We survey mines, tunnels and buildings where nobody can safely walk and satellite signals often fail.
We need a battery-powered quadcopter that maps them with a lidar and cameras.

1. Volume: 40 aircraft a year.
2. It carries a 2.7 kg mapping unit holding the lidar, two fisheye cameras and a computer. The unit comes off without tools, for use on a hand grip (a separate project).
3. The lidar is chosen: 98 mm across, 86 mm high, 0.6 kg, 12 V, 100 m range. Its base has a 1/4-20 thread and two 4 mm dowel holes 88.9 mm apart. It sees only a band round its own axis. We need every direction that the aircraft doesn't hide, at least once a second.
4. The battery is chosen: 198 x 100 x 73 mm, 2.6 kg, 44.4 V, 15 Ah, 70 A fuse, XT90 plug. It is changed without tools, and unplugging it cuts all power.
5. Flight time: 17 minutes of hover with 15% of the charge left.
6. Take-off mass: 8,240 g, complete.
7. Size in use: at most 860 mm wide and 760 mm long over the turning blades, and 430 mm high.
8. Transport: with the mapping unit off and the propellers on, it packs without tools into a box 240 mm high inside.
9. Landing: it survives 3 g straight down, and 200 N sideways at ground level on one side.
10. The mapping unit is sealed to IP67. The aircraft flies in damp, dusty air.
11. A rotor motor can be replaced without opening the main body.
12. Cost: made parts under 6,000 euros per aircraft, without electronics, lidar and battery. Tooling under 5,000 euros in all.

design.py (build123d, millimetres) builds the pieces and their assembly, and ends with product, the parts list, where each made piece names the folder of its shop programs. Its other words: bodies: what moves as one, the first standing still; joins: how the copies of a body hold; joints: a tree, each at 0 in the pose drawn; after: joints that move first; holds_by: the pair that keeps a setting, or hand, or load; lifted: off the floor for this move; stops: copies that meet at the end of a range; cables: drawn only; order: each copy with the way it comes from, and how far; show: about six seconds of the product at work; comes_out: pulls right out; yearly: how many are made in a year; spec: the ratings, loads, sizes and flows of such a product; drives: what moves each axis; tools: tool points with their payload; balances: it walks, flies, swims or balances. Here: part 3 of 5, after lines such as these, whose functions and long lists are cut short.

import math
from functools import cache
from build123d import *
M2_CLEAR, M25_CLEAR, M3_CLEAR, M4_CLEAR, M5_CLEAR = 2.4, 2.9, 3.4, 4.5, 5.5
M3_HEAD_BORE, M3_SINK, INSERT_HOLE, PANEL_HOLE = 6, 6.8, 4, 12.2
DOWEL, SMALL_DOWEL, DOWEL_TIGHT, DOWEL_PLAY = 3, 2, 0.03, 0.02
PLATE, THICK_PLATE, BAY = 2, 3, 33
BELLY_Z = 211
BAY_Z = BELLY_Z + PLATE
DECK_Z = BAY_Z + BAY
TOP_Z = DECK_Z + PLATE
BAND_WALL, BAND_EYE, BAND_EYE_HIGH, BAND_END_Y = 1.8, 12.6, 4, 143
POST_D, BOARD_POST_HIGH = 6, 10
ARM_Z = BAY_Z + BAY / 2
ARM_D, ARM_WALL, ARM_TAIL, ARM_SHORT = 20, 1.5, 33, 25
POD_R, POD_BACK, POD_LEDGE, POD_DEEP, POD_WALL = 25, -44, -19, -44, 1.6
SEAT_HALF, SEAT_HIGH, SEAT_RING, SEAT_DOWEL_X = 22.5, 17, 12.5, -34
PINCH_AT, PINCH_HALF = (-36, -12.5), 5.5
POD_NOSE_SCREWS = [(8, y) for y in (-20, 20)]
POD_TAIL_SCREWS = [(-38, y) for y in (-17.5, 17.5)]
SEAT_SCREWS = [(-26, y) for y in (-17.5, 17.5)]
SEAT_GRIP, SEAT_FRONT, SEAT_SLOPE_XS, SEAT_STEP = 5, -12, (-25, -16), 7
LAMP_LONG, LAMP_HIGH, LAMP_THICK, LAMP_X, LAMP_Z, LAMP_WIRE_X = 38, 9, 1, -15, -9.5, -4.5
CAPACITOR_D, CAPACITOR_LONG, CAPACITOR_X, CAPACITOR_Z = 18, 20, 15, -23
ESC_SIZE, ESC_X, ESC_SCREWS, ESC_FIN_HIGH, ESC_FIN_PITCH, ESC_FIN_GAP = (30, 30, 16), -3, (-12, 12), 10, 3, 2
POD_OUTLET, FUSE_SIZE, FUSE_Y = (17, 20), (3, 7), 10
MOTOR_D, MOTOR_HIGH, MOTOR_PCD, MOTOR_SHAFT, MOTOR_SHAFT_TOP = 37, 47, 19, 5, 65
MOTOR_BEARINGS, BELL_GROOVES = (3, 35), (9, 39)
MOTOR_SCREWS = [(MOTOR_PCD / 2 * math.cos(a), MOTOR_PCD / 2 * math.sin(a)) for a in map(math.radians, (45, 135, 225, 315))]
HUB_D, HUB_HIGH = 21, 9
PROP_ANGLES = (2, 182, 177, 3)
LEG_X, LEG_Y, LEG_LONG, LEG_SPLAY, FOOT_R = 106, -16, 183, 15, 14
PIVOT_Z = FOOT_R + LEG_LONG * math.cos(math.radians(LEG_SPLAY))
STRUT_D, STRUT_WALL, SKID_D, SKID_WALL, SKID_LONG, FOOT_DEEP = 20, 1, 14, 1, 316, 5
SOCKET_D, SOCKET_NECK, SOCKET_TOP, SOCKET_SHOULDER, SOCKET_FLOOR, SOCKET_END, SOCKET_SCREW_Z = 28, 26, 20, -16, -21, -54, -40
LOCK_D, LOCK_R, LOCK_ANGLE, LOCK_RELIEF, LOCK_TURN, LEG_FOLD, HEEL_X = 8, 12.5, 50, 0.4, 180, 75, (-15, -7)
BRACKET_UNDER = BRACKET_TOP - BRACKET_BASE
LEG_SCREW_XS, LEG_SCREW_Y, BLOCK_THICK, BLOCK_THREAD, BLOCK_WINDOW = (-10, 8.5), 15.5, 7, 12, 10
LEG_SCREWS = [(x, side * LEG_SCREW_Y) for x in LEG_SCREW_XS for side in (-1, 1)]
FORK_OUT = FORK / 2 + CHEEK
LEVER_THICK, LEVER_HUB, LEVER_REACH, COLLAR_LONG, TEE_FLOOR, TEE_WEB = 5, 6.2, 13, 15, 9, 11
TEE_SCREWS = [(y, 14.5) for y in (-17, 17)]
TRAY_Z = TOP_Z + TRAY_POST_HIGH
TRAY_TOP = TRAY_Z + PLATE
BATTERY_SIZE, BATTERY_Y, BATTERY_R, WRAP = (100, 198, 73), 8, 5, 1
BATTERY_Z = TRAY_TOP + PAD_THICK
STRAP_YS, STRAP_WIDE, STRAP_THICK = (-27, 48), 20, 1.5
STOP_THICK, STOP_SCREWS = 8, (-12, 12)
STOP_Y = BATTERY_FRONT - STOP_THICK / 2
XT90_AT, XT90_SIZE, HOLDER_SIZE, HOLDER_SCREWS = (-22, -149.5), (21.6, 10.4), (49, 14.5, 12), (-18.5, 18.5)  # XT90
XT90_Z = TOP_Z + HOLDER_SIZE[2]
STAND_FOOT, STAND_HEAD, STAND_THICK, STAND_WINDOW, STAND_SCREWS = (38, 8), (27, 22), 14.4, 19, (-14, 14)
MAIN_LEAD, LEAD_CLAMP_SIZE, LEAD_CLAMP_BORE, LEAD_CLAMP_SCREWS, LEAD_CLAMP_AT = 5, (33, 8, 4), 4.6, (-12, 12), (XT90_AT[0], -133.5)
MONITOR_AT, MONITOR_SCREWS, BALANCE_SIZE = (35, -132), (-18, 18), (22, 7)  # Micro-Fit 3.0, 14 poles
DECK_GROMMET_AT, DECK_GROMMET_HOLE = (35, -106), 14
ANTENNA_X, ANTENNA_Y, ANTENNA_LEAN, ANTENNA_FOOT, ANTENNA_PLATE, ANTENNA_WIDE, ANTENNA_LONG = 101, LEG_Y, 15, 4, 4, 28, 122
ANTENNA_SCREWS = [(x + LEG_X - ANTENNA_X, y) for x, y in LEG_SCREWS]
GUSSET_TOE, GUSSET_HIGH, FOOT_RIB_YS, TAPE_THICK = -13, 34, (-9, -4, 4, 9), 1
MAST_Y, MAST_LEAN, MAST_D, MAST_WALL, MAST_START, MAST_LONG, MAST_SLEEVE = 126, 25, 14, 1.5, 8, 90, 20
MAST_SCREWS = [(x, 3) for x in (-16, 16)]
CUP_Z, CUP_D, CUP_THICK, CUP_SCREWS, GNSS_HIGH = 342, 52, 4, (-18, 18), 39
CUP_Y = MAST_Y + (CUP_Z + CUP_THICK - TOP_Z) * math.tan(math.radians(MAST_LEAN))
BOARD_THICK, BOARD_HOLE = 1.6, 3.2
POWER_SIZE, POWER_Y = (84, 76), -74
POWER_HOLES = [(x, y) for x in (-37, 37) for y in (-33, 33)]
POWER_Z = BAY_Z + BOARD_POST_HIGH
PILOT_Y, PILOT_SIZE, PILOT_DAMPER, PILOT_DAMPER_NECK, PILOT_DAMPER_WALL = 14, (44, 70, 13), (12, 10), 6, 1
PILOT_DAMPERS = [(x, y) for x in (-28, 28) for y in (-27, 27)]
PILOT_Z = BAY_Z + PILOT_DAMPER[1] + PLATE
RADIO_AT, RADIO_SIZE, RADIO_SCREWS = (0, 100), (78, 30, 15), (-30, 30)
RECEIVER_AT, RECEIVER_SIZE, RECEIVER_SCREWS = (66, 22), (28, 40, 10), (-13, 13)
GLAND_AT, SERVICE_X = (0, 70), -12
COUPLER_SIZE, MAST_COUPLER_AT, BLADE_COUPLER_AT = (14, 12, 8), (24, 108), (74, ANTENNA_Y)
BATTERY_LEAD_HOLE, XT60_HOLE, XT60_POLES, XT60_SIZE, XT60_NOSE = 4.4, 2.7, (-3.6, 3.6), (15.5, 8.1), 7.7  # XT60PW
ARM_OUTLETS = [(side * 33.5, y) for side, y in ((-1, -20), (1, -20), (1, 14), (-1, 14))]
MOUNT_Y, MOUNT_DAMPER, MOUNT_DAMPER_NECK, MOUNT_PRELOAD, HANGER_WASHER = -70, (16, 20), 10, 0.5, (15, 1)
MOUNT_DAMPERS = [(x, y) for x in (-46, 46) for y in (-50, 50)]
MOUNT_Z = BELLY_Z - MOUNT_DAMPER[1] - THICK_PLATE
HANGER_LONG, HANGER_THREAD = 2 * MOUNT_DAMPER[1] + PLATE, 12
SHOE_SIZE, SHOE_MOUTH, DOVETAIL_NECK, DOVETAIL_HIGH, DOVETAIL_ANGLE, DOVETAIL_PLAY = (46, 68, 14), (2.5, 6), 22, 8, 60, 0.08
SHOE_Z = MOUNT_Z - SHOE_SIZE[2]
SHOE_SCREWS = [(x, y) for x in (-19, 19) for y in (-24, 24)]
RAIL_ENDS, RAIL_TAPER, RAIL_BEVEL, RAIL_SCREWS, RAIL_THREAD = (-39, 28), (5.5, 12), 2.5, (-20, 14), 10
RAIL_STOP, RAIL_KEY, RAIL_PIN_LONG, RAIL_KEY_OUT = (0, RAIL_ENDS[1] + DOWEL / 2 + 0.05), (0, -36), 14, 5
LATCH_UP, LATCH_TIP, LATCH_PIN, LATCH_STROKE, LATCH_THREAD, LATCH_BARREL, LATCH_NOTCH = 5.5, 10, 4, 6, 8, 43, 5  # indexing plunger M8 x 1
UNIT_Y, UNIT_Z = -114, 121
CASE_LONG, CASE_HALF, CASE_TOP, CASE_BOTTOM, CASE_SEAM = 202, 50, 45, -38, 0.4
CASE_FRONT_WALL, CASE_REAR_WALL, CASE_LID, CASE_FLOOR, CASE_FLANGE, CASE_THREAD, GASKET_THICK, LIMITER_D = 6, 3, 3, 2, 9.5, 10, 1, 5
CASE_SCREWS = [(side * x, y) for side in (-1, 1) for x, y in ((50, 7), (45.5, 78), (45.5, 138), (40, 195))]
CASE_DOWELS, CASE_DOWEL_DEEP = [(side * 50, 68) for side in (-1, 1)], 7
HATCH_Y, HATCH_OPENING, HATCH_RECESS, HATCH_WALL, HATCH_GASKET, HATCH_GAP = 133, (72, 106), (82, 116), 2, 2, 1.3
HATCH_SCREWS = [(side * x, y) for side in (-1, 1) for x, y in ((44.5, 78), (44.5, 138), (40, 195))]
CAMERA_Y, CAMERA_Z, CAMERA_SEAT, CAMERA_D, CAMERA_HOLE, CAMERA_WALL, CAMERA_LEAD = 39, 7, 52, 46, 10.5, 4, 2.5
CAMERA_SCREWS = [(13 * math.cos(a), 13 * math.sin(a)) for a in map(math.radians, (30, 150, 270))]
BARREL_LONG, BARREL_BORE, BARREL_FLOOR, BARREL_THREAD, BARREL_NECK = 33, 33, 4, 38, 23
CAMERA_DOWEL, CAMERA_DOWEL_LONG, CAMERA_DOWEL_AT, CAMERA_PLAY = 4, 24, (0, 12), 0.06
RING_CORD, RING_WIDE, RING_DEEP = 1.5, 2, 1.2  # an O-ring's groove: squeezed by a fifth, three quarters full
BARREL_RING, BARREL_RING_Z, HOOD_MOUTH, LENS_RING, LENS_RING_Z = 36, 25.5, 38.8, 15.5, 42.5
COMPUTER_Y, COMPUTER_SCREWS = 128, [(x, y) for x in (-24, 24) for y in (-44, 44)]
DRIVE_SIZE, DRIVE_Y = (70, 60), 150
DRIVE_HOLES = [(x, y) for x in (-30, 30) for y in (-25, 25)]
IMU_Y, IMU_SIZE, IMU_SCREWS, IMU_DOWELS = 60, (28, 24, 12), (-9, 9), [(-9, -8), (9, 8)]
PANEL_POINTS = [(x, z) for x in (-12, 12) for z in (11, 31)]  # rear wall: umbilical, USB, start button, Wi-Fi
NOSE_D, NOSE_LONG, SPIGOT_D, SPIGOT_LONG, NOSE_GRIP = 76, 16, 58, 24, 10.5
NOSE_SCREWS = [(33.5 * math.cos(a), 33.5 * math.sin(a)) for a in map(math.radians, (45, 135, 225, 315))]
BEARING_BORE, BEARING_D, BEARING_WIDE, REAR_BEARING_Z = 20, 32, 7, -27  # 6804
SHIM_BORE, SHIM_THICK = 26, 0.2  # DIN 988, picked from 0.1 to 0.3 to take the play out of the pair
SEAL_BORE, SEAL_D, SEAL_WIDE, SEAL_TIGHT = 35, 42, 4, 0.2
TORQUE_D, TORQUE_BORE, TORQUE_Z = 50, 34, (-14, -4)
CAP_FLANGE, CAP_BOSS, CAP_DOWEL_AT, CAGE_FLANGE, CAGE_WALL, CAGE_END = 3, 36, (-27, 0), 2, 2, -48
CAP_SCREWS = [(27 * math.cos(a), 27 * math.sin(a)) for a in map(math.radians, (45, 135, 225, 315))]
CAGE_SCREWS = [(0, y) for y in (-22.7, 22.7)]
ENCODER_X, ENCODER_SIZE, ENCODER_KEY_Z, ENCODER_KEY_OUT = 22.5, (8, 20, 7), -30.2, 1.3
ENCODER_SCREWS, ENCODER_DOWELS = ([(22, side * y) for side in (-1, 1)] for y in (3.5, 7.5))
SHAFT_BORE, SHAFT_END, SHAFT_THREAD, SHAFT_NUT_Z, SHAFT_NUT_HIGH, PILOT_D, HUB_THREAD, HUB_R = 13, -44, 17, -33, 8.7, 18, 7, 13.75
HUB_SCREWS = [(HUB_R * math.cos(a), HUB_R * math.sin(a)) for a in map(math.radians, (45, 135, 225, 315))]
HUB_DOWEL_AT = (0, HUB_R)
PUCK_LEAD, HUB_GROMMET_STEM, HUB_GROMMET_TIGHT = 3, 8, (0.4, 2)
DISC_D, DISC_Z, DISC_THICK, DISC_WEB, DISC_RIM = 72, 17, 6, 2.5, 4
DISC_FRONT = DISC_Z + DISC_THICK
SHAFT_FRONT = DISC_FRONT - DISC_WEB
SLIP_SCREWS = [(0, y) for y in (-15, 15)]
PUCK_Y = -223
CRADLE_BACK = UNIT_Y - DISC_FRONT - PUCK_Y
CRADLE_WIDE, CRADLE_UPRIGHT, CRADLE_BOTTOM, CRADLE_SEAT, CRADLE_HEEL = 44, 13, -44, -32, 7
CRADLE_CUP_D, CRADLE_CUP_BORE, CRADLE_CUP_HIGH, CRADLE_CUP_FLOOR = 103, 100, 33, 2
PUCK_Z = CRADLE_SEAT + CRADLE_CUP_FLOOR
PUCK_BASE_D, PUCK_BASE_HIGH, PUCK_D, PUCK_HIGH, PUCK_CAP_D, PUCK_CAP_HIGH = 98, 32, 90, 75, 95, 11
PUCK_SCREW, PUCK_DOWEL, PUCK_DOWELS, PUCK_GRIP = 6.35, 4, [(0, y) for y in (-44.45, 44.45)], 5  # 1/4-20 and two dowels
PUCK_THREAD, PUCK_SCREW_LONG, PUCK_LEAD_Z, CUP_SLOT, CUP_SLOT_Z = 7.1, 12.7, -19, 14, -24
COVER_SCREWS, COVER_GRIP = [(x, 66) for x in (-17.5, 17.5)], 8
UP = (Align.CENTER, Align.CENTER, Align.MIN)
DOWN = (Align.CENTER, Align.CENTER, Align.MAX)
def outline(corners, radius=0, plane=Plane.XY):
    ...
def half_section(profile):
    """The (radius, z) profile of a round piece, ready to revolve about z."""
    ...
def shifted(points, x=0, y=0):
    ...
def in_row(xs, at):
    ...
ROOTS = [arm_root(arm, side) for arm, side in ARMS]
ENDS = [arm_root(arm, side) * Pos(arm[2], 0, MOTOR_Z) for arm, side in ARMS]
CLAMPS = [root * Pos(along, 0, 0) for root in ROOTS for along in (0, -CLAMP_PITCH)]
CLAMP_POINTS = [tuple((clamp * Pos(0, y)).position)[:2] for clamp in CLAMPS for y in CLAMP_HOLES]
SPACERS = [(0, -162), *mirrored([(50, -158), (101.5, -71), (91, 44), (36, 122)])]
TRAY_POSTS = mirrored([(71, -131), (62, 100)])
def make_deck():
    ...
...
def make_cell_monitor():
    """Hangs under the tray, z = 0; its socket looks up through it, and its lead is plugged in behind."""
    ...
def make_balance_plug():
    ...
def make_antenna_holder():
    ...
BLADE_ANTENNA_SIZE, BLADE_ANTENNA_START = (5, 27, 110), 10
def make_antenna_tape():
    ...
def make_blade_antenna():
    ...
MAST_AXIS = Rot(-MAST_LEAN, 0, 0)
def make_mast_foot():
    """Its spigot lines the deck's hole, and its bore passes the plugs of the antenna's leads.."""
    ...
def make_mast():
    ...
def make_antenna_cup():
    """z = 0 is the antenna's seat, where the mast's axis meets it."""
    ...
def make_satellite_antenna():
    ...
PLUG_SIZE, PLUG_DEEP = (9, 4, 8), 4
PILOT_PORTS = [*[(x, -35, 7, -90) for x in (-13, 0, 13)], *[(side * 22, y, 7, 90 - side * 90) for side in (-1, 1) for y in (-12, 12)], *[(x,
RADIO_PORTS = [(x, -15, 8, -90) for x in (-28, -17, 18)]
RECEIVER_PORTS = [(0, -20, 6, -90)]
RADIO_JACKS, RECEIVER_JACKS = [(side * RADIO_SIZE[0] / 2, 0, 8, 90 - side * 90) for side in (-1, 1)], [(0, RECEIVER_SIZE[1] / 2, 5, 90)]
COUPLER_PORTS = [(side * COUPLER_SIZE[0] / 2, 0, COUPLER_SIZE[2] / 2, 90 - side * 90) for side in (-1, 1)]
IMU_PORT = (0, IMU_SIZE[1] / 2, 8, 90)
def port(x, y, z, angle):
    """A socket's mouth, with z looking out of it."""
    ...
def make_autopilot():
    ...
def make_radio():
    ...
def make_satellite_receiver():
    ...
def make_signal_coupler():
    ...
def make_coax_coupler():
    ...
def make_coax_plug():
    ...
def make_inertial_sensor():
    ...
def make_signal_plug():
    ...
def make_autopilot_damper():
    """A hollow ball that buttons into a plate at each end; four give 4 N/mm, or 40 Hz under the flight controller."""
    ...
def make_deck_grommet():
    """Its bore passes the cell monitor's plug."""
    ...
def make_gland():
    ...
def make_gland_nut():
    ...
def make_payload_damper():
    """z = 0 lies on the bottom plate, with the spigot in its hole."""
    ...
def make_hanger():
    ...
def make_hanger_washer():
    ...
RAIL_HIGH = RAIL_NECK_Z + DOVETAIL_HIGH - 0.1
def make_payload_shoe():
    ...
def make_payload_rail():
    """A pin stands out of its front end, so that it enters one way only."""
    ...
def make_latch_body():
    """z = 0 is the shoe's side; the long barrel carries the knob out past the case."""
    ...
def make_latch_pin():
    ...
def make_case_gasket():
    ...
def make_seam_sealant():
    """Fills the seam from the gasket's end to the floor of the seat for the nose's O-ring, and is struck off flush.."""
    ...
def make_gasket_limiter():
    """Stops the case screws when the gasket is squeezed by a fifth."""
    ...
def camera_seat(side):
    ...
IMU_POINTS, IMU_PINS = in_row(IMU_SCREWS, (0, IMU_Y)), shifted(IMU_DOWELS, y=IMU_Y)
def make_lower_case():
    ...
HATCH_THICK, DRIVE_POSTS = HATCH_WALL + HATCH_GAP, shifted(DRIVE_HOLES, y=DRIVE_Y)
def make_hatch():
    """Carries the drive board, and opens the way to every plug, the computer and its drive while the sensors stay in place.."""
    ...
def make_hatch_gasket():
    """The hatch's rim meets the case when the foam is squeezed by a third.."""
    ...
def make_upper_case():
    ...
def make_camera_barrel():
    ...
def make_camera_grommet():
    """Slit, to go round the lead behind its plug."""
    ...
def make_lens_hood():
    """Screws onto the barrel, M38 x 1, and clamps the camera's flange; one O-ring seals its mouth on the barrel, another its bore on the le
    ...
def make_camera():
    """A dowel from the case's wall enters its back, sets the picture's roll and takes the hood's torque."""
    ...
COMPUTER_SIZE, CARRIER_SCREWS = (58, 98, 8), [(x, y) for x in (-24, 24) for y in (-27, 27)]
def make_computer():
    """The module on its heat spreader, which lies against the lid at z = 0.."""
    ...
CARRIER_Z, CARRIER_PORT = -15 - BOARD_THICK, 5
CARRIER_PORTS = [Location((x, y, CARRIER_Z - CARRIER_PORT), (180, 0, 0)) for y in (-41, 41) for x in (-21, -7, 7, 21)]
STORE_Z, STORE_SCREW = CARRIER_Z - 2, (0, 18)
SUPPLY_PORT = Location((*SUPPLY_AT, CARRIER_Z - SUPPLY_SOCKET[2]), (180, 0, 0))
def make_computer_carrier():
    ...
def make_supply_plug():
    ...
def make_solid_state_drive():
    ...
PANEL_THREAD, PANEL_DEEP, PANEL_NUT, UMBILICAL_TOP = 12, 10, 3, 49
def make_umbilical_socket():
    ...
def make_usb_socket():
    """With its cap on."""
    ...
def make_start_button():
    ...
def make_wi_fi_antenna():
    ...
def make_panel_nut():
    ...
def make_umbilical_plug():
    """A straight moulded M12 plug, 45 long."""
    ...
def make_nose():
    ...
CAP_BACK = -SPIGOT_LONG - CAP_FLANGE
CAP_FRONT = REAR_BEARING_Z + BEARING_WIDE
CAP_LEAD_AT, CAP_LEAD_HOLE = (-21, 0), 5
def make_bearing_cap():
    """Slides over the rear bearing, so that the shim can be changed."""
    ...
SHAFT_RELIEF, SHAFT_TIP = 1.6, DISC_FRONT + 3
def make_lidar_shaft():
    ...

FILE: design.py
DISC_OUTSIDE = [(DISC_D / 2 - 0.3, 0), (DISC_D / 2, 0.3), (DISC_D / 2, DISC_THICK - 3), (DISC_D / 2 - 3, DISC_THICK)]
DISC_HOLLOW = DISC_THICK - DISC_WEB
DISC_INSIDE = [(PILOT_D / 2, DISC_THICK), (PILOT_D / 2, DISC_HOLLOW + 0.5), (PILOT_D / 2 + 0.5, DISC_HOLLOW), (DISC_D / 2 - DISC_RIM, DISC_HOLLOW), (DISC_D / 2 - DISC_RIM, 0)]


def make_nose_disc():
    with BuildPart() as disc:
        revolve(half_section(DISC_OUTSIDE + DISC_INSIDE), Axis.Z)
        with Locations(*HUB_SCREWS, HUB_DOWEL_AT):
            Hole(M3_CLEAR / 2)
    return disc.part


def make_slip_ring_cage():
    """Sits on the cap's boss, is open at the sides for the encoder's head and carries the slip ring."""
    bore = CAP_BOSS / 2 + 0.25
    r = bore + CAGE_WALL
    with BuildPart() as cage:
        with BuildSketch(Plane.XY.offset(CAP_BACK)):
            SlotCenterToCenter(2 * CAGE_SCREWS[1][1] - 4, 12, rotation=90)
            Circle(bore, mode=Mode.SUBTRACT)
            with Locations(*CAGE_SCREWS):
                Circle(M2_CLEAR / 2, mode=Mode.SUBTRACT)
        extrude(amount=-CAGE_FLANGE)
        revolve(half_section([(bore, CAP_BACK), (r, CAP_BACK), (r, CAGE_END - 3), (6, CAGE_END - 3), (6, CAGE_END + 2), (bore, CAGE_END + 2)]), Axis.Z)
        with Locations(*[(side * ENCODER_X, 0, CAP_BACK) for side in (-1, 1)]):
            Box(16, ENCODER_SIZE[1] + 1, 25, align=DOWN, mode=Mode.SUBTRACT)
        with Locations(*SLIP_SCREWS):
            Hole(INSERT_HOLE / 2)
    return cage.part


def ring(bore, d, z0, z1):
    with BuildPart() as part:
        revolve(half_section([(bore / 2, z0), (d / 2, z0), (d / 2, z1), (bore / 2, z1)]), Axis.Z)
    return part.part


def make_bearing_inner():
    return ring(BEARING_BORE, 23.8, 0, BEARING_WIDE)


def make_bearing_outer():
    return ring(23.9, BEARING_D, 0, BEARING_WIDE)


def make_bearing_shim():
    return ring(SHIM_BORE, BEARING_D - 0.1, REAR_BEARING_Z - SHIM_THICK, REAR_BEARING_Z)


def make_shaft_seal():
    """Its lip looks outward, against the weather; it goes on over the taper at the shaft's front."""
    a, b, z = SEAL_BORE / 2, (SEAL_D + SEAL_TIGHT) / 2, SEAL_WIDE
    with BuildPart() as seal:
        revolve(half_section([(b - 1, z), (b, z), (b, 0), (a + 1, 0), (a, z - 1.2), (a, z - 0.6), (a + 0.8, z - 0.6), (a + 1.8, 1), (b - 1, 1)]), Axis.Z)
    return seal.part


def make_torque_stator():
    (z0, z1), r = TORQUE_Z, TORQUE_BORE / 2
    with BuildPart() as stator:
        revolve(half_section([(r, z0), (TORQUE_D / 2 - 0.02, z0), (TORQUE_D / 2 - 0.02, z1), (r, z1)]), Axis.Z)
        with PolarLocations(r + 3.5, 12):
            with Locations((0, 0, (z0 + z1) / 2)):
                Box(4, 8, z1 - z0 + 6)
    return stator.part


def make_torque_rotor():
    """Its hub spans from bearing to bearing."""
    (z0, z1), r, a = TORQUE_Z, TORQUE_BORE / 2 - 0.5, BEARING_BORE / 2 + 0.02
    with BuildPart() as rotor:
        revolve(half_section([(a, CAP_FRONT), (11.7, CAP_FRONT), (11.7, z0), (r, z0), (r, z1), (11.7, z1), (11.7, 0), (a, 0)]), Axis.Z)
        with PolarLocations(r, 14):
            Box(3, 1, 60, mode=Mode.SUBTRACT)
    return rotor.part


def make_encoder_ring():
    a = BEARING_BORE / 2 + 0.02
    with BuildPart() as encoder:
        revolve(half_section([(a, REAR_BEARING_Z), (11.7, REAR_BEARING_Z), (11.7, SHAFT_NUT_Z + 3), (17.5, SHAFT_NUT_Z + 3), (17.5, SHAFT_NUT_Z), (a, SHAFT_NUT_Z)]), Axis.Z)
        with Locations((0, BEARING_BORE / 2, ENCODER_KEY_Z - SMALL_DOWEL / 2 - 0.2)):
            Box(SMALL_DOWEL + DOWEL_PLAY, 3.6, 10, align=UP, mode=Mode.SUBTRACT)
    return encoder.part


def make_encoder_head():
    with BuildPart() as head:
        with Locations((ENCODER_X, 0, CAP_BACK)):
            Box(*ENCODER_SIZE, align=DOWN)
        with Locations((0, 0, CAP_BACK)):
            with Locations(*ENCODER_SCREWS):
                Hole(M2_CLEAR / 2)
            with Locations(*ENCODER_DOWELS):
                Hole((SMALL_DOWEL + DOWEL_PLAY) / 2, 4)
    return head.part


def make_shaft_nut():
    """GUK M17 x 1, 28 x 8.7; the shaft's full thread runs 1.6 mm past the nylon ring in its collar."""
    end = SHAFT_NUT_Z - SHAFT_NUT_HIGH
    with BuildPart() as nut:
        add(ring(SHAFT_THREAD, 28, end + 2.5, SHAFT_NUT_Z))
        add(ring(SHAFT_THREAD, 23, end, end + 2.5))
        with PolarLocations(14, 4):
            Box(4, 4, 100, mode=Mode.SUBTRACT)
    return nut.part


SLIP_Z, SLIP_LONG = CAGE_END - 3, 22


def make_slip_ring():
    with BuildPart() as body:
        revolve(half_section([(4.05, SLIP_Z), (19, SLIP_Z), (19, SLIP_Z - 2), (11, SLIP_Z - 2), (11, SLIP_Z - SLIP_LONG), (0, SLIP_Z - SLIP_LONG), (0, SLIP_Z - 18), (4.05, SLIP_Z - 18)]), Axis.Z)
        with Locations(*SLIP_SCREWS):
            Hole(M3_CLEAR / 2)
    return body.part


SLIP_TIP = SHAFT_END + 8


def make_slip_ring_rotor():
    with BuildPart() as rotor:
        revolve(half_section([(0, SLIP_Z - 17.9), (4, SLIP_Z - 17.9), (4, SLIP_Z + 0.5), (5, SLIP_Z + 0.5), (5, SLIP_TIP), (0, SLIP_TIP)]), Axis.Z)
    return rotor.part


def make_slip_ring_coupling():
    """The rubber sleeve that drives the slip ring and takes up its run-out."""
    return ring(9.7, SHAFT_BORE + 0.3, SHAFT_END, SLIP_TIP)


def make_lead_sleeve(hole, bore, long):
    """Lines a hole in metal where a lead passes."""
    return ring(bore, hole + 0.2, -long, 0)


def make_hub_grommet():
    """Slit, to go round the puck's lead; two ribs on its stem squeeze it between the lead and the shaft's bore, and shut it. z = 0 is the shaft's tip."""
    bore, root, rib, head = (PUCK_LEAD - HUB_GROMMET_TIGHT[0]) / 2, SHAFT_BORE / 2 - 0.7, (SHAFT_BORE + HUB_GROMMET_TIGHT[1]) / 2, PILOT_D / 2 - 0.2
    high, pitch = DISC_FRONT + CRADLE_UPRIGHT - SHAFT_TIP, HUB_GROMMET_STEM / 2
    ribs = [(r, z + dz) for z in (-HUB_GROMMET_STEM, -pitch) for r, dz in ((root, 0), (rib, 2), (rib, 2.6), (root, 3))]
    with BuildPart() as seal:
        revolve(half_section([(bore, -HUB_GROMMET_STEM), *ribs, (root, 0), (head, 0), (head, high), (bore, high)]), Axis.Z)
    return seal.part


# ---------------------------------------------------------------- Cradle and puck

CRADLE_FRONT = CRADLE_BACK - CRADLE_UPRIGHT

CRADLE_POCKETS, CRADLE_POCKET_DEEP = [(0, y, 38, 32, 5) for y in (-23.5, 23.5)], 10


def cradle_outline():
    """The beam under the cup; its front end follows the cup."""
    half, r = CRADLE_WIDE / 2, CRADLE_CUP_D / 2
    y = -math.sqrt(r * r - half * half)
    with BuildSketch() as sketch:
        with BuildLine():
            Polyline((half, y), (half, CRADLE_BACK), (-half, CRADLE_BACK), (-half, y))
            ThreePointArc((-half, y), (0, -r), (half, y))
        make_face()
        fillet(sketch.vertices().group_by(Axis.Y)[0], 4)
    return sketch.sketch


def make_cradle_arm():
    back = Plane.XZ.offset(-CRADLE_BACK)
    with BuildPart() as arm:
        with BuildSketch(Plane.XY.offset(CRADLE_BOTTOM)):
            add(cradle_outline())
        extrude(amount=CRADLE_SEAT - CRADLE_BOTTOM)
        with BuildSketch(back):
            Circle(CRADLE_WIDE / 2)
            Rectangle(CRADLE_WIDE, -CRADLE_SEAT, align=(Align.CENTER, Align.MAX))
        extrude(amount=CRADLE_UPRIGHT)
        with BuildSketch(Plane.XY.offset(CRADLE_SEAT)):
            for x, y, wide, long, r in CRADLE_POCKETS:
                with Locations((x, y)):
                    RectangleRounded(wide, long, r)
        extrude(amount=-CRADLE_POCKET_DEEP, mode=Mode.SUBTRACT)
        with Locations(Plane.XZ.offset(-CRADLE_FRONT)):
            Hole(PILOT_D / 2, CRADLE_UPRIGHT)
            with Locations(*HUB_SCREWS):
                Hole(M3_CLEAR / 2, CRADLE_UPRIGHT)
            with Locations(HUB_DOWEL_AT):
                Hole((DOWEL + DOWEL_PLAY) / 2, CRADLE_UPRIGHT)
        heel = [(CRADLE_BACK - CRADLE_HEEL, CRADLE_BOTTOM), (CRADLE_BACK, CRADLE_BOTTOM), (CRADLE_BACK, CRADLE_BOTTOM + CRADLE_HEEL)]
        extrude(outline(heel, plane=Plane.YZ), CRADLE_WIDE, both=True, mode=Mode.SUBTRACT)
        with Locations(*[Location((x, y, CRADLE_BOTTOM), (180, 0, 0)) for x, y in COVER_SCREWS]):
            CounterBoreHole(M3_CLEAR / 2, M3_HEAD_BORE / 2, CRADLE_SEAT - CRADLE_BOTTOM - COVER_GRIP, 15)
        with Locations(*[(x, y, CRADLE_SEAT) for x, y in PUCK_DOWELS]):
            Hole((PUCK_DOWEL - DOWEL_TIGHT) / 2, 15)
        with Locations(Location((0, 0, CRADLE_BOTTOM), (180, 0, 0))):
            CounterBoreHole(3.3, 5.5, CRADLE_SEAT - CRADLE_BOTTOM - PUCK_GRIP, 15)
    return arm.part


def cover_section(inset, plane):
    with BuildSketch(plane) as sketch:
        Circle(CRADLE_WIDE / 2 - inset)
        Rectangle(CRADLE_WIDE - 2 * inset, -CRADLE_SEAT, align=(Align.CENTER, Align.MAX))
    return sketch.sketch


def make_cradle_cover():
    """Goes on last, from above, over the puck's plug and the hub screws."""
    face, wall = Plane.XZ.offset(-CRADLE_FRONT), 1.6
    slope = lambda drop: Plane((0, CRADLE_FRONT - 5, CRADLE_WIDE / 2 - drop), x_dir=(1, 0, 0), z_dir=(0, -1, 0.8))
    with BuildPart() as room:
        extrude(cover_section(wall, face), 30)
        split(bisect_by=slope(2.6), keep=Keep.BOTTOM)
    with BuildPart() as cover:
        extrude(cover_section(0, face), 30)
        split(bisect_by=slope(0), keep=Keep.BOTTOM)
        add(room.part, mode=Mode.SUBTRACT)
        with Locations(*[(x, y, CRADLE_SEAT) for x, y in COVER_SCREWS]):
            Cylinder(4, 7, align=UP)
            Hole(INSERT_HOLE / 2, 7)
        Cylinder(CRADLE_CUP_D / 2 + 0.3, 100, mode=Mode.SUBTRACT)
    return cover.part


CUP_OUTSIDE = [(CRADLE_CUP_D / 2 - 1, 0), (CRADLE_CUP_D / 2, 1), (CRADLE_CUP_D / 2, CRADLE_CUP_HIGH - 0.4), (CRADLE_CUP_D / 2 - 0.4, CRADLE_CUP_HIGH)]
CUP_INSIDE = [(CRADLE_CUP_BORE / 2 + 0.5, CRADLE_CUP_HIGH), (CRADLE_CUP_BORE / 2, CRADLE_CUP_HIGH - 0.5), (CRADLE_CUP_BORE / 2, CRADLE_CUP_FLOOR), (3.3, CRADLE_CUP_FLOOR), (3.3, 0)]


def make_cradle_cup():
    with BuildPart() as cup:
        revolve(half_section(CUP_OUTSIDE + CUP_INSIDE), Axis.Z)
        with Locations(*PUCK_DOWELS):
            Hole(PUCK_DOWEL / 2 + 0.05, CRADLE_CUP_FLOOR)
        with Locations((0, CRADLE_CUP_D / 2, CUP_SLOT_Z - CRADLE_SEAT)):
            Box(CUP_SLOT, 10, CRADLE_CUP_HIGH, align=UP, mode=Mode.SUBTRACT)
    return cup.part


PUCK_PORT = (0, PUCK_BASE_D / 2, PUCK_LEAD_Z - PUCK_Z, 90)


def make_puck_base():
    """With the scan motor's spindle"""
    r, high = PUCK_BASE_D / 2, PUCK_BASE_HIGH
    with BuildPart() as base:
        revolve(half_section([(0, 0), (r - 1, 0), (r, 1), (r, high - 1), (r - 1, high), (PUCK_D / 2 - 2, high), (PUCK_D / 2 - 2, 12), (16, 12), (16, 22), (6, 22), (6, 60), (0, 60)]), Axis.Z)
        Hole(PUCK_SCREW / 2, PUCK_THREAD)
        with Locations(port(*PUCK_PORT)):
            Box(*PLUG_SIZE[:2], PLUG_DEEP, align=DOWN, mode=Mode.SUBTRACT)
        with Locations(*PUCK_DOWELS):
            Hole(PUCK_DOWEL / 2 + 0.03, 6)
    return base.part


def make_puck_window():
    return ring(PUCK_D - 4, PUCK_D, PUCK_BASE_HIGH, PUCK_HIGH)


def make_puck_cap():
    r, z0, z1 = PUCK_CAP_D / 2, PUCK_HIGH, PUCK_HIGH + PUCK_CAP_HIGH
    with BuildPart() as cap:
        revolve(half_section([(0, z1 - 3), (PUCK_D / 2 - 2, z1 - 3), (PUCK_D / 2 - 2, z0), (PUCK_D / 2, z0), (r, z0 + 5), (r, z1 - 1), (r - 1, z1), (r - 3, z1), (r - 3, z1 - 0.5),
                              (0, z1 - 0.5)]), Axis.Z)
    return cap.part


def make_scan_head():
    """Motor bell, lens frame, two lenses, boards, and the mirror block that balances them.."""
    with BuildPart() as head:
        revolve(half_section([(17, 14), (20, 14), (20, 25), (39, 25), (39, 28), (10, 28), (10, 60), (6.03, 60), (6.03, 22.05), (17, 22.05)]), Axis.Z)
        with Locations((0, -21, 28)):
            Box(54, 12, 40, align=UP)
        with Locations(*[Location((x, -26, 50), (90, 0, 0)) for x in (-14, 14)]):
            Cylinder(11, 6, align=UP)
        with Locations(*[(x, 6, 28) for x in (-20, 20)]):
            Box(2, 44, 40, align=UP)
        with Locations((0, 30, 28)):
            Box(40, 13, 40, align=UP)
    return head.part


# ---------------------------------------------------------------- Standard parts

def key_socket(size, z):
    with BuildSketch(Plane.XY.offset(z)) as sketch:
        RegularPolygon(size / 2, 6, major_radius=False)
    return sketch.sketch


@cache
def make_cap_screw(d, long):
    head, key = {2: (3.8, 1.5), 3: (5.5, 2.5), PUCK_SCREW: (9.5, 4.76)}[d]
    with BuildPart() as screw:
        revolve(half_section([(0, -long), (0.38 * d, -long), (d / 2, 0.12 * d - long), (d / 2, 0), (head / 2, 0), (head / 2, 0.9 * d), (head / 2 - 0.1 * d, d), (0, d)]), Axis.Z)
        extrude(key_socket(key, d), -0.55 * d, mode=Mode.SUBTRACT)
    return screw.part


@cache
def make_button_screw(d, long):
    head, key = {2.5: (4.7, 1.5), 3: (5.7, 2), 4: (7.6, 2.5), 5: (9.5, 3)}[d]
    high = 0.55 * d
    with BuildPart() as screw:
        revolve(half_section([(0, -long), (0.38 * d, -long), (d / 2, 0.12 * d - long), (d / 2, 0), (head / 2, 0), (head / 2, 0.15 * high), (0.45 * head, 0.4 * high), (0.23 * head, high), (0, high)]), Axis.Z)
        extrude(key_socket(key, high), -0.6 * high, mode=Mode.SUBTRACT)
    return screw.part


def make_sunk_screw(d, long):
    head = 2.24 * d
    with BuildPart() as screw:
        revolve(half_section([(0, -long), (0.38 * d, -long), (d / 2, 0.12 * d - long), (d / 2, (d - head) / 2), (head / 2, 0), (0, 0)]), Axis.Z)
        extrude(key_socket(2, 0), -0.44 * d, mode=Mode.SUBTRACT)
    return screw.part


def make_o_ring(bore):
    with BuildPart() as cord:
        Torus((bore + RING_CORD) / 2, RING_CORD / 2)
    return cord.part


def make_clip():
    """Open toward +x."""
    with BuildPart() as clip:
        add(ring(CLIP_GROOVE, 11, 0, CLIP_THICK))
        with Locations((5.5, 0)):
            Box(11, 4.1, 2, mode=Mode.SUBTRACT)
    return clip.part


def make_wave_washer():
    return ring(6.4, 12, 0, 0.5)


LEVER_WASHER = 0.8


def make_lever_washer():
    return ring(3.2, 9, 0, LEVER_WASHER)


@cache
def make_lock_nut(d):
    flats, high, top = {3: (5.5, 2.4, 4), 5: (8, 4.7, 6.2)}[d]
    with BuildPart() as nut:
        extrude(key_socket(flats, 0), high)
        Cylinder(0.46 * flats, top, align=UP)
        Hole(d / 2)
    return nut.part


def make_washer():
    return ring(5.3, 10, 0, 1)


def make_insert():
    return ring(3, INSERT_HOLE, -4, 0)


@cache
def make_dowel(d, long):
    with BuildPart() as dowel:
        Cylinder(d / 2, long, align=UP)
        chamfer(dowel.edges().filter_by(GeomType.CIRCLE), 0.1 * d)
    return dowel.part


# ---------------------------------------------------------------- Where everything goes

FLIP, CENTRE = Rot(180, 0, 0), [(0, 0)]


def down(points, z, frame=Location()):
    """Screws that point down, their heads on z."""
    return [frame * Pos(x, y, z) for x, y in points]


def up(points, z, frame=Location()):
    return [frame * Pos(x, y, z) * FLIP for x, y in points]


def each(frames, places):
    return [frame * place for frame in frames for place in places]


SIDES = [Rot(0, 0, 180), Rot(0, 0, 0)]
PIVOTS = [Pos(0, LEG_Y, 0) * side * Pos(LEG_X, 0, PIVOT_Z) for side in SIDES]
LEGS = [pivot * Rot(0, -LEG_SPLAY, 0) for pivot in PIVOTS]
TEES = [leg * Pos(0, 0, -LEG_LONG) for leg in LEGS]
FORK_FRONTS = [Location((side * LEG_X, LEG_Y - FORK_OUT, PIVOT_Z), (90, 0, 0)) for side in (-1, 1)]
LOCKS = [front * Rot(0, 0, angle) * Pos(LOCK_R, 0, 0) for front, angle in zip(FORK_FRONTS, (180 - LOCK_ANGLE, LOCK_ANGLE))]
LEVERS = [Pos(0, LEG_Y + FORK_OUT + BOLT_COLLAR[1] + LEVER_THICK / 2, 0) * side * Location((LEG_X + LOCK_AT[0], LEVER_THICK / 2, PIVOT_Z + LOCK_AT[1]), (90, 0, 0)) for side in SIDES]
BLOCKS = each(PIVOTS, [Pos(sum(LEG_SCREW_XS) / 2, side * LEG_SCREW_Y, BAY_Z - PIVOT_Z) for side in (-1, 1)])
HOLDERS = [Pos(0, ANTENNA_Y, TOP_Z) * side * Pos(ANTENNA_X, 0, 0) for side in SIDES]
BLADE_ANTENNAS = [holder * Rot(0, ANTENNA_LEAN, 0) * Pos(ANTENNA_PLATE / 2 + TAPE_THICK, 0, BLADE_ANTENNA_START) for holder in HOLDERS]
MAST_FOOT, ANTENNA_CUP = Pos(0, MAST_Y, TOP_Z), Pos(0, CUP_Y, CUP_Z + CUP_THICK)
LAMP_SIDES = (1, -1, -1, 1)
LAMPS = [end * Location((LAMP_X, side * POD_R, LAMP_Z), (-side * 90, 0, 0)) for end, side in zip(ENDS, LAMP_SIDES)]
ROTORS = [Location(end.position, (0, 0, angle)) for end, angle in zip(ENDS, PROP_ANGLES)]
PINCHES = [end * Location((PINCH_AT[0], 0, PINCH_AT[1]), (90, 0, 0)) for end in ENDS]
TEE_BOLTS = each(TEES, [Location((0, y, z), (0, 90, 0)) for y, z in TEE_SCREWS])
STRAPS = [Pos(0, y, TRAY_Z) for y in STRAP_YS]
XT90, STAND, LEAD_CLAMP, MONITOR = Pos(*XT90_AT, XT90_Z), Pos(*XT90_AT, BAY_Z), Pos(*LEAD_CLAMP_AT, BAY_Z), Pos(*MONITOR_AT, TRAY_Z)
# Under the deck: for the compass, then for the satellite antenna and the two blades; each has its first socket inboard
COUPLERS = [Pos(0, y, DECK_Z) * SIDES[k] * Pos(x, 0, 0) * FLIP for x, y in (MAST_COUPLER_AT, BLADE_COUPLER_AT) for k in (0, 1)]
AUTOPILOT, RADIO, RECEIVER = Pos(0, PILOT_Y, PILOT_Z), Pos(*RADIO_AT, BAY_Z), Pos(*RECEIVER_AT, BAY_Z)
POWER_TOP = POWER_Z + BOARD_THICK
ARM_PLUGS = [port(x + math.copysign(XT60_NOSE, x), POWER_Y + y, POWER_TOP + XT60_SIZE[1] / 2, 0 if x > 0 else 180) for x, y in ARM_OUTLETS]
ESC_TOP = POD_DEEP + POD_WALL + ESC_SIZE[2]
GLAND, SERVICE = Pos(*GLAND_AT, BELLY_Z) * FLIP, Location((SERVICE_X, BAND_END_Y, ARM_Z), (-90, 0, 0))
MOUNT = Pos(0, MOUNT_Y, 0)
HANGER_TOP = MOUNT_Z + THICK_PLATE + HANGER_LONG
LATCH = MOUNT * Location((SHOE_SIZE[0] / 2, 0, SHOE_Z + LATCH_UP), (0, 90, 0))
UNIT = Pos(0, UNIT_Y, UNIT_Z)
RAIL = MOUNT * Pos(0, 0, UNIT_Z + CASE_TOP)
CAMERAS = [UNIT * camera_seat(side) for side in (-1, 1)]
COMPUTER, IMU = UNIT * Pos(0, COMPUTER_Y, CASE_TOP - CASE_LID), UNIT * Pos(0, IMU_Y, CASE_BOTTOM + CASE_FLOOR)
PANELS = UMBILICAL, USB, BUTTON, WI_FI = [UNIT * Location((x, CASE_LONG, z), (-90, 0, 0)) for x, z in PANEL_POINTS]
HATCH_Z, HATCH_FLOOR = CASE_BOTTOM - HATCH_THICK, CASE_BOTTOM - HATCH_GAP
DRIVE_BOARD = UNIT * Pos(0, DRIVE_Y, HATCH_FLOOR + BOARD_POST_HIGH)
NOSE = UNIT * Rot(90, 0, 0)
BEARINGS = [NOSE * Pos(0, 0, z) for z in (0, REAR_BEARING_Z)]
CRADLE = Pos(0, PUCK_Y, UNIT_Z)
PUCK = CRADLE * Pos(0, 0, PUCK_Z)
BAY_PORTS = [unit * port(*p) for unit, ports in ((AUTOPILOT, PILOT_PORTS), (RADIO, RADIO_PORTS), (RECEIVER, RECEIVER_PORTS)) for p in ports]
BAY_JACKS = [unit * port(*p) for unit, jacks in ((RADIO, RADIO_JACKS), (RECEIVER, RECEIVER_JACKS)) for p in jacks]
DECK_PORTS, DECK_JACKS = (each(couplers, [port(*p) for p in COUPLER_PORTS]) for couplers in (COUPLERS[:1], COUPLERS[1:]))
TRAY_PORT = MONITOR * port(*MONITOR_PORT)
UNIT_PORTS = [*each([COMPUTER], CARRIER_PORTS), IMU * port(*IMU_PORT)]
POWER_POSTS = shifted(POWER_HOLES, y=POWER_Y)
HOLDER_POINTS, MAST_POINTS = in_row(HOLDER_SCREWS, XT90_AT), shifted(MAST_SCREWS, y=MAST_Y)
UNIT_POINTS = [*in_row(RADIO_SCREWS, RADIO_AT), *[(RECEIVER_AT[0], RECEIVER_AT[1] + y) for y in RECEIVER_SCREWS]]
STOP_POINTS = in_row(STOP_SCREWS, (0, STOP_Y))


def copies(places, piece):
    return [place * piece for place in places]


if __name__ == "__main__":
    m3x6, m3x8, m3x10, m5x8 = (make_button_screw(d, long) for d, long in ((3, 6), (3, 8), (3, 10), (5, 8)))
    insert, dowel, small_dowel = make_insert(), make_dowel(DOWEL, 6), make_dowel(SMALL_DOWEL, 6)
    assembly = Compound(children=[
        Pos(0, 0, BELLY_Z) * make_bottom_plate(),  # Bottom plate-1
        Pos(0, 0, DECK_Z) * make_deck(),  # Deck-1
        Pos(0, 0, BAY_Z) * make_front_band(),  # Front band-1
        Pos(0, 0, BAY_Z) * make_rear_band(),  # Rear band-1
        *copies(down(SPACERS, BAY_Z), make_spacer()),  # Spacer
        *copies(up(SPACERS + CLAMP_POINTS, BELLY_Z), m3x8),  # Belly screw
        *copies(down(SPACERS, TOP_Z), m3x8),  # Deck screw
        *copies(each(CLAMPS, [Pos(0, 0, BAY_Z)]), make_lower_clamp()),  # Lower clamp
        *copies(each(CLAMPS, [Pos(0, 0, DECK_Z) * FLIP]), make_upper_clamp()),  # Upper clamp
        *copies(each(CLAMPS, [Pos(0, 0, ARM_Z + ARM_D / 2 - ARM_WALL)]), dowel),  # Clamp dowel
        *copies(down(CLAMP_POINTS, TOP_Z), make_button_screw(3, 25)),  # Clamp screw
        *copies(each(ROOTS[:2], [Pos(0, 0, ARM_Z)]), make_front_arm()),  # Front arm
        *copies(each(ROOTS[2:], [Pos(0, 0, ARM_Z)]), make_rear_arm()),  # Rear arm

        *copies(ENDS, make_motor_seat()),  # Motor seat
        *copies(each(ENDS, [Pos(SEAT_DOWEL_X, 0, SEAT_HIGH - 6)]), dowel),  # Seat dowel
        *copies(each(ENDS, up(SEAT_SCREWS, 0)), insert),  # Seat insert
        *copies(each(PINCHES, [Pos(0, 0, PINCH_HALF)]), make_cap_screw(3, 16)),  # Pinch screw
        *copies(each(PINCHES, [Pos(0, 0, -PINCH_HALF) * FLIP]), make_lock_nut(3)),  # Pinch nut
        *copies(each(ENDS, [Pos(0, 0, -THICK_PLATE)]), make_motor_plate()),  # Motor plate
        *copies(each(ENDS, up(SEAT_SCREWS, -THICK_PLATE)), m3x8),  # Seat screw
        *copies(each(ENDS, up(MOTOR_SCREWS, -THICK_PLATE)), m3x8),  # Motor screw
        *copies(ENDS, make_pod()),  # Pod
        *copies(each(ENDS, down(POD_NOSE_SCREWS + POD_TAIL_SCREWS, -THICK_PLATE)), insert),  # Pod insert
        *copies(each(ENDS, down(POD_NOSE_SCREWS, 0)), m3x8),  # Pod nose screw
        *copies(each(ENDS, down(POD_TAIL_SCREWS, SEAT_GRIP)), make_cap_screw(3, 12)),  # Pod tail screw
        *copies(each(ENDS, [Pos(ESC_X, 0, POD_DEEP + POD_WALL)]), make_speed_controller()),  # Speed controller
        *copies(each(ENDS, up(in_row(ESC_SCREWS, (ESC_X, 0)), POD_DEEP)), m3x6),  # Controller screw
        *copies([end * Pos(LAMP_WIRE_X, side * FUSE_Y, ESC_TOP) for end, side in zip(ENDS, LAMP_SIDES)], make_lamp_fuse()),  # Lamp fuse
        *copies(each(ENDS, [Location((CAPACITOR_X, 0, CAPACITOR_Z), (0, 90, 0))]), make_capacitor()),  # Capacitor
        *copies(LAMPS, make_lamp_bar()),  # Lamp bar
        *copies(ENDS, make_motor_base()),  # Motor base
        *copies(ENDS, make_motor_stator()),  # Motor stator
        *copies(ENDS, make_motor_winding()),  # Motor winding
        *copies(each(ENDS, [Pos(0, 0, z) for z in MOTOR_BEARINGS]), make_motor_bearing()),  # Motor bearing
        *copies(ROTORS, make_motor_bell()),  # Motor bell
        *copies(ROTORS, make_motor_magnets()),  # Motor magnets
        *copies(ROTORS, make_motor_shaft()),  # Motor shaft
        *copies(each(ROTORS[0::2], [Pos(0, 0, MOTOR_HIGH)]), make_anticlockwise_propeller()),  # Anticlockwise propeller
        *copies(each(ROTORS[1::2], [Pos(0, 0, MOTOR_HIGH)]), make_clockwise_propeller()),  # Clockwise propeller
        *copies(each(ROTORS, [Pos(0, 0, MOTOR_HIGH + HUB_HIGH)]), make_washer()),  # Propeller washer
        *copies(each(ROTORS, [Pos(0, 0, MOTOR_HIGH + HUB_HIGH + 1)]), make_lock_nut(5)),  # Propeller nut

        *copies(PIVOTS, make_leg_bracket()),  # Leg bracket
        *copies(BLOCKS, make_leg_block()),  # Leg block
        *copies(each(PIVOTS, up(LEG_SCREWS, BRACKET_UNDER)), make_sunk_screw(3, 16)),  # Leg screw
        *copies(each(HOLDERS, down(ANTENNA_SCREWS[:2], 0)), m3x8),  # Block screw
        *copies(LEGS, make_leg_socket()),  # Leg socket
        *copies(FORK_FRONTS, make_pivot_pin()),  # Pivot pin
        *copies(each(FORK_FRONTS, [Location((0, 0, PIN_CLIP_Z), (0, 0, 90))]), make_clip()),  # Pivot clip
        *copies(LOCKS, make_lock_bolt()),  # Lock bolt
        *copies(LOCKS, make_wave_washer()),  # Lock washer
        *copies(each(LOCKS, [Location((0, 0, WAVE_GAP), (0, 0, 180))]), make_clip()),  # Lock clip
        *copies(LEVERS, make_leg_lever()),  # Leg lever
        *copies(each(LOCKS, up(CENTRE, BOLT_LEVER_Z - LEVER_THICK)), make_lever_washer()),  # Lever washer
        *copies(each(LOCKS, up(CENTRE, BOLT_LEVER_Z - LEVER_THICK - LEVER_WASHER)), m3x6),  # Lever screw
        *copies(each(TEES, [Pos(0, 0, TEE_FLOOR)]), make_strut()),  # Strut
        *copies(each(LEGS, [Location((SOCKET_FLAT, 0, SOCKET_SCREW_Z), (0, 90, 0))]), make_button_screw(3, 25)),  # Strut screw
        *copies(each(LEGS, [Pos(0, 0, SOCKET_END)]), make_strut_collar()),  # Strut collar
        *copies(TEES, make_tee()),  # Tee
        *copies(each(TEE_BOLTS, [Pos(0, 0, TEE_WEB / 2)]), make_cap_screw(3, 16)),  # Tee screw
        *copies(each(TEE_BOLTS, [Pos(0, 0, -TEE_WEB / 2) * FLIP]), make_lock_nut(3)),  # Tee nut
        *copies(each(TEES, [Location((0, SKID_LONG / 2, 0), (90, 0, 0))]), make_skid()),  # Skid
        *copies(each(TEES, [Rot(a, 0, 0) * Pos(0, 0, SKID_LONG / 2 - FOOT_DEEP) for a in (90, -90)]), make_foot()),  # Foot

        *copies(down(TRAY_POSTS, TOP_Z), make_tray_post()),  # Tray post
        *copies(up(TRAY_POSTS, DECK_Z), m5x8),  # Post screw
        Pos(0, 0, TRAY_Z) * make_battery_tray(),  # Battery tray-1
        *copies(down(TRAY_POSTS, TRAY_TOP), m5x8),  # Tray screw
        Pos(0, BATTERY_Y, TRAY_TOP) * make_battery_pad(),  # Battery pad-1
        Pos(0, STOP_Y, TRAY_TOP) * make_battery_stop(),  # Battery stop-1
        *copies(up(STOP_POINTS, TRAY_TOP), insert),  # Stop insert
        *copies(up(STOP_POINTS, TRAY_Z), m3x6),  # Stop screw
        Pos(0, BATTERY_Y, BATTERY_Z) * make_battery_cells(),  # Battery cells-1
        Pos(0, BATTERY_Y, BATTERY_Z) * make_battery_wrap(),  # Battery wrap-1
        *copies(STRAPS, make_strap()),  # Strap
        *copies(STRAPS, make_strap_tail()),  # Strap tail
        *copies(STRAPS, make_strap_buckle()),  # Strap buckle
        Pos(*XT90_AT, TOP_Z) * make_plug_holder(),  # Plug holder-1
        STAND * make_socket_stand(),  # Socket stand-1
        *copies(up(in_row(STAND_SCREWS, (0, 0)), 0, STAND), insert),  # Stand insert
        *copies(up(in_row(STAND_SCREWS, (0, 0)), -PLATE, STAND), m3x8),  # Stand screw
        *copies([LEAD_CLAMP, LEAD_CLAMP * Pos(0, 0, 2 * LEAD_CLAMP_SIZE[2]) * FLIP], make_lead_clamp()),  # Lead clamp
        *copies(up(in_row(LEAD_CLAMP_SCREWS, (0, 0)), -PLATE, LEAD_CLAMP), make_button_screw(3, 16)),  # Lead clamp screw
        *copies(down(in_row(LEAD_CLAMP_SCREWS, (0, 0)), 2 * LEAD_CLAMP_SIZE[2], LEAD_CLAMP), make_lock_nut(3)),  # Lead clamp nut
        XT90 * make_power_socket(),  # Power socket-1
        XT90 * make_power_plug(),  # Power plug-1
        MONITOR * make_cell_monitor(),  # Cell monitor-1
        *copies(down(in_row(MONITOR_SCREWS, MONITOR_AT), TRAY_TOP), m3x6),  # Monitor screw
        Pos(*MONITOR_AT, TRAY_Z + 3) * make_balance_plug(),  # Balance plug-1
        Pos(*DECK_GROMMET_AT, DECK_Z) * make_deck_grommet(),  # Deck grommet-1
        *copies(HOLDERS, make_antenna_holder()),  # Antenna holder
        *copies(each(HOLDERS, down(ANTENNA_SCREWS[2:], ANTENNA_FOOT)), make_button_screw(3, 12)),  # Antenna screw
        *copies(each(BLADE_ANTENNAS, [Pos(-TAPE_THICK, 0, BLADE_ANTENNA_SIZE[2] / 2) * Plane.YZ.location]), make_antenna_tape()),  # Antenna tape
        *copies(BLADE_ANTENNAS, make_blade_antenna()),  # Blade antenna
        MAST_FOOT * make_mast_foot(),  # Mast foot-1
        MAST_FOOT * MAST_AXIS * Pos(0, 0, MAST_START) * make_mast(),  # Mast-1
        ANTENNA_CUP * make_antenna_cup(),  # Antenna cup-1
        ANTENNA_CUP * make_satellite_antenna(),  # Satellite antenna-1
        *copies(up(in_row(CUP_SCREWS, (0, 0)), -CUP_THICK, ANTENNA_CUP), m3x8),  # Cup screw
        *copies(down(HOLDER_POINTS, TOP_Z + HOLDER_SIZE[2]) + up(MAST_POINTS, TOP_Z), insert),  # Fitting insert
        *copies(up(HOLDER_POINTS, DECK_Z), make_button_screw(3, 14)),  # Holder screw

        *copies(up(MAST_POINTS, DECK_Z), m3x6),  # Fitting screw

        *copies(down(POWER_POSTS, BAY_Z) + down(DRIVE_POSTS, HATCH_FLOOR, UNIT), make_board_post()),  # Board post
        *copies(up(POWER_POSTS, BELLY_Z), m3x6),  # Board post screw
        Pos(0, POWER_Y, POWER_Z) * make_power_board(),  # Power board-1
        *copies(down(POWER_POSTS, POWER_TOP) + down(DRIVE_HOLES, BOARD_THICK, DRIVE_BOARD), m3x6),  # Board screw
        *copies(ARM_PLUGS, make_arm_socket()),  # Arm socket
        *copies(ARM_PLUGS, make_arm_plug()),  # Arm plug
        *copies(down(shifted(PILOT_DAMPERS, y=PILOT_Y), BAY_Z), make_autopilot_damper()),  # Autopilot damper
        AUTOPILOT * Pos(0, 0, -PLATE) * make_autopilot_plate(),  # Autopilot plate-1
        AUTOPILOT * make_autopilot(),  # Autopilot-1
        RADIO * make_radio(),  # Radio-1
        RECEIVER * make_satellite_receiver(),  # Satellite receiver-1
        *copies(up(UNIT_POINTS, BELLY_Z), m3x6),  # Radio screw
        *copies([*BAY_PORTS, *UNIT_PORTS, *DECK_PORTS, TRAY_PORT], make_signal_plug()),  # Signal plug
        COUPLERS[0] * make_signal_coupler(),  # Signal coupler-1
        *copies(COUPLERS[1:], make_coax_coupler()),  # Coax coupler
        *copies(BAY_JACKS + DECK_JACKS, make_coax_plug()),  # Coax plug
        *copies([SERVICE, USB], make_usb_socket()),  # USB socket
        *copies([SERVICE * Pos(0, 0, -BAND_WALL - PANEL_NUT), *each(PANELS, [Pos(0, 0, -CASE_REAR_WALL - PANEL_NUT)])], make_panel_nut()),  # Panel nut
        GLAND * make_gland(),  # Gland-1
        Pos(*GLAND_AT, BAY_Z) * make_gland_nut(),  # Gland nut-1

        *copies(down(MOUNT_DAMPERS, BAY_Z, MOUNT) + up(MOUNT_DAMPERS, BELLY_Z, MOUNT), make_payload_damper()),  # Payload damper
        *copies(down(MOUNT_DAMPERS, MOUNT_Z + THICK_PLATE, MOUNT), make_hanger()),  # Hanger
        *copies(down(MOUNT_DAMPERS, HANGER_TOP, MOUNT), make_hanger_washer()),  # Hanger washer
        *copies(down(MOUNT_DAMPERS, HANGER_TOP + HANGER_WASHER[1], MOUNT) + up(MOUNT_DAMPERS, MOUNT_Z, MOUNT), m3x10),  # Damper screw
        MOUNT * Pos(0, 0, MOUNT_Z) * make_payload_plate(),  # Payload plate-1
        MOUNT * Pos(0, 0, SHOE_Z) * make_payload_shoe(),  # Payload shoe-1
        *copies(down(SHOE_SCREWS, MOUNT_Z + THICK_PLATE, MOUNT), m3x10),  # Shoe screw
        MOUNT * Pos(*RAIL_STOP, MOUNT_Z - RAIL_PIN_LONG) * make_dowel(DOWEL, RAIL_PIN_LONG),  # Rail stop-1
        LATCH * make_latch_body(),  # Latch body-1
        LATCH * make_latch_pin(),  # Latch pin-1
        RAIL * make_payload_rail(),  # Payload rail-1
        RAIL * Pos(*RAIL_KEY, RAIL_HIGH + RAIL_KEY_OUT - RAIL_PIN_LONG) * make_dowel(DOWEL, RAIL_PIN_LONG),  # Rail key-1
        *copies(up([(0, y) for y in RAIL_SCREWS], -CASE_LID, RAIL), make_button_screw(4, 10)),  # Rail screw

        UNIT * make_lower_case(),  # Lower case-1
        UNIT * make_upper_case(),  # Upper case-1
        UNIT * Pos(0, 0, -GASKET_THICK / 2) * make_case_gasket(),  # Case gasket-1
        *copies([UNIT * Rot(0, 180, 0), UNIT], make_seam_sealant()),  # Seam sealant
        *copies(down(CASE_SCREWS, 0, UNIT), make_gasket_limiter()),  # Gasket limiter
        *copies(down(CASE_DOWELS, -CASE_SEAM - 5, UNIT), make_dowel(DOWEL, 10)),  # Case dowel
        *copies(down(CASE_SCREWS, CASE_FLANGE, UNIT), make_cap_screw(3, 16)),  # Case screw
        COMPUTER * make_computer(),  # Computer-1
        COMPUTER * make_computer_carrier(),  # Computer carrier-1
        *copies(up(CARRIER_SCREWS, CARRIER_Z, COMPUTER), m3x6),  # Carrier screw
        COMPUTER * SUPPLY_PORT * make_supply_plug(),  # Supply plug-1
        COMPUTER * Pos(0, 0, STORE_Z) * make_solid_state_drive(),  # Solid-state drive-1
        COMPUTER * Pos(*STORE_SCREW, STORE_Z - 1) * FLIP * make_cap_screw(2, 4),  # Drive screw-1
        *copies(down(COMPUTER_SCREWS, CASE_LID, COMPUTER), m3x8),  # Computer screw
        DRIVE_BOARD * make_drive_board(),  # Drive board-1
        UNIT * Pos(0, 0, HATCH_Z) * make_hatch(),  # Hatch-1
        UNIT * Pos(0, 0, HATCH_FLOOR) * make_hatch_gasket(),  # Hatch gasket-1
        *copies(up(HATCH_SCREWS, HATCH_Z, UNIT), m3x10),  # Hatch screw
        IMU * make_inertial_sensor(),  # Inertial sensor-1
        *copies(down(IMU_PINS, CASE_BOTTOM, UNIT), dowel),  # Sensor dowel
        *copies(up(DRIVE_POSTS, HATCH_Z, UNIT) + up(IMU_POINTS, CASE_BOTTOM, UNIT), m3x6),  # Floor screw
        UMBILICAL * make_umbilical_socket(),  # Umbilical socket-1
        UMBILICAL * make_umbilical_plug(),  # Umbilical plug-1
        BUTTON * make_start_button(),  # Start button-1
        WI_FI * make_wi_fi_antenna(),  # Wi-Fi antenna-1
        *copies(CAMERAS, make_camera_barrel()),  # Camera barrel
        *copies(each(CAMERAS, down(CAMERA_SCREWS, BARREL_FLOOR)), make_button_screw(2.5, 8)),  # Barrel screw
        *copies(CAMERAS, make_camera_grommet()),  # Camera grommet
        *copies(each(CAMERAS, down([CAMERA_DOWEL_AT], -CAMERA_WALL)), make_dowel(CAMERA_DOWEL, CAMERA_DOWEL_LONG)),  # Camera dowel
        *copies(CAMERAS, make_camera()),  # Camera
        *copies(each(CAMERAS, down(CENTRE, BARREL_RING_Z)), make_o_ring(BARREL_RING)),  # Barrel ring
        *copies(each(CAMERAS, down(CENTRE, LENS_RING_Z)), make_o_ring(LENS_RING)),  # Lens ring
        *copies(CAMERAS, make_lens_hood()),  # Lens hood

        NOSE * make_nose(),  # Nose-1
        NOSE * Pos(0, 0, -RING_DEEP / 2) * make_o_ring(SPIGOT_D),  # Nose ring-1
        *copies(down(NOSE_SCREWS, NOSE_GRIP, NOSE), make_cap_screw(3, 16)),  # Nose screw
        NOSE * Pos(0, 0, NOSE_LONG - SEAL_WIDE) * make_shaft_seal(),  # Shaft seal-1
        *copies(BEARINGS, make_bearing_outer()),  # Bearing outer ring
        *copies(BEARINGS, make_bearing_inner()),  # Bearing inner ring
        NOSE * make_bearing_shim(),  # Bearing shim-1
        NOSE * make_torque_stator(),  # Torque stator-1
        NOSE * make_torque_rotor(),  # Torque rotor-1
        NOSE * make_lidar_shaft(),  # Lidar shaft-1
        NOSE * make_bearing_cap(),  # Bearing cap-1
        NOSE * Pos(*CAP_LEAD_AT, CAP_FRONT) * make_lead_sleeve(CAP_LEAD_HOLE, 3, 8),  # Cap grommet-1
        *copies(up(CAP_SCREWS, CAP_BACK, NOSE), make_cap_screw(2, 8)),  # Cap screw
        *copies(down([CAP_DOWEL_AT], CAP_BACK, NOSE) + down(ENCODER_DOWELS, CAP_BACK - 3, NOSE), small_dowel),  # Cap dowel
        NOSE * make_encoder_ring(),  # Encoder ring-1
        NOSE * Location((0, BEARING_BORE / 2 + ENCODER_KEY_OUT, ENCODER_KEY_Z), (90, 0, 0)) * make_dowel(SMALL_DOWEL, 4),  # Encoder key-1
        NOSE * make_encoder_head(),  # Encoder head-1
        *copies(up(ENCODER_SCREWS, CAP_BACK - ENCODER_SIZE[2], NOSE), make_cap_screw(2, 12)),  # Encoder screw
        NOSE * make_shaft_nut(),  # Shaft nut-1
        NOSE * make_slip_ring_cage(),  # Slip ring cage-1
        *copies(up(CAGE_SCREWS, CAP_BACK - CAGE_FLANGE, NOSE), make_cap_screw(2, 6)),  # Cage screw
        *copies(up(SLIP_SCREWS, SLIP_Z, NOSE), insert),  # Cage insert
        NOSE * make_slip_ring(),  # Slip ring-1
        NOSE * make_slip_ring_rotor(),  # Slip ring rotor-1
        NOSE * make_slip_ring_coupling(),  # Slip ring coupling-1
        *copies(up(SLIP_SCREWS, SLIP_Z - 2, NOSE), m3x6),  # Slip ring screw
        NOSE * Pos(0, 0, DISC_Z) * make_nose_disc(),  # Nose disc-1
        CRADLE * make_cradle_arm(),  # Cradle arm-1
        *copies(down(HUB_SCREWS, DISC_FRONT + CRADLE_UPRIGHT, NOSE), make_cap_screw(3, 20)),  # Hub screw
        NOSE * Pos(*HUB_DOWEL_AT, SHAFT_FRONT - 5) * make_dowel(DOWEL, 12),  # Hub dowel-1
        NOSE * Pos(0, 0, SHAFT_TIP) * make_hub_grommet(),  # Hub grommet-1
        CRADLE * make_cradle_cover(),  # Cradle cover-1
        *copies(up(COVER_SCREWS, CRADLE_SEAT, CRADLE), insert),  # Cover insert
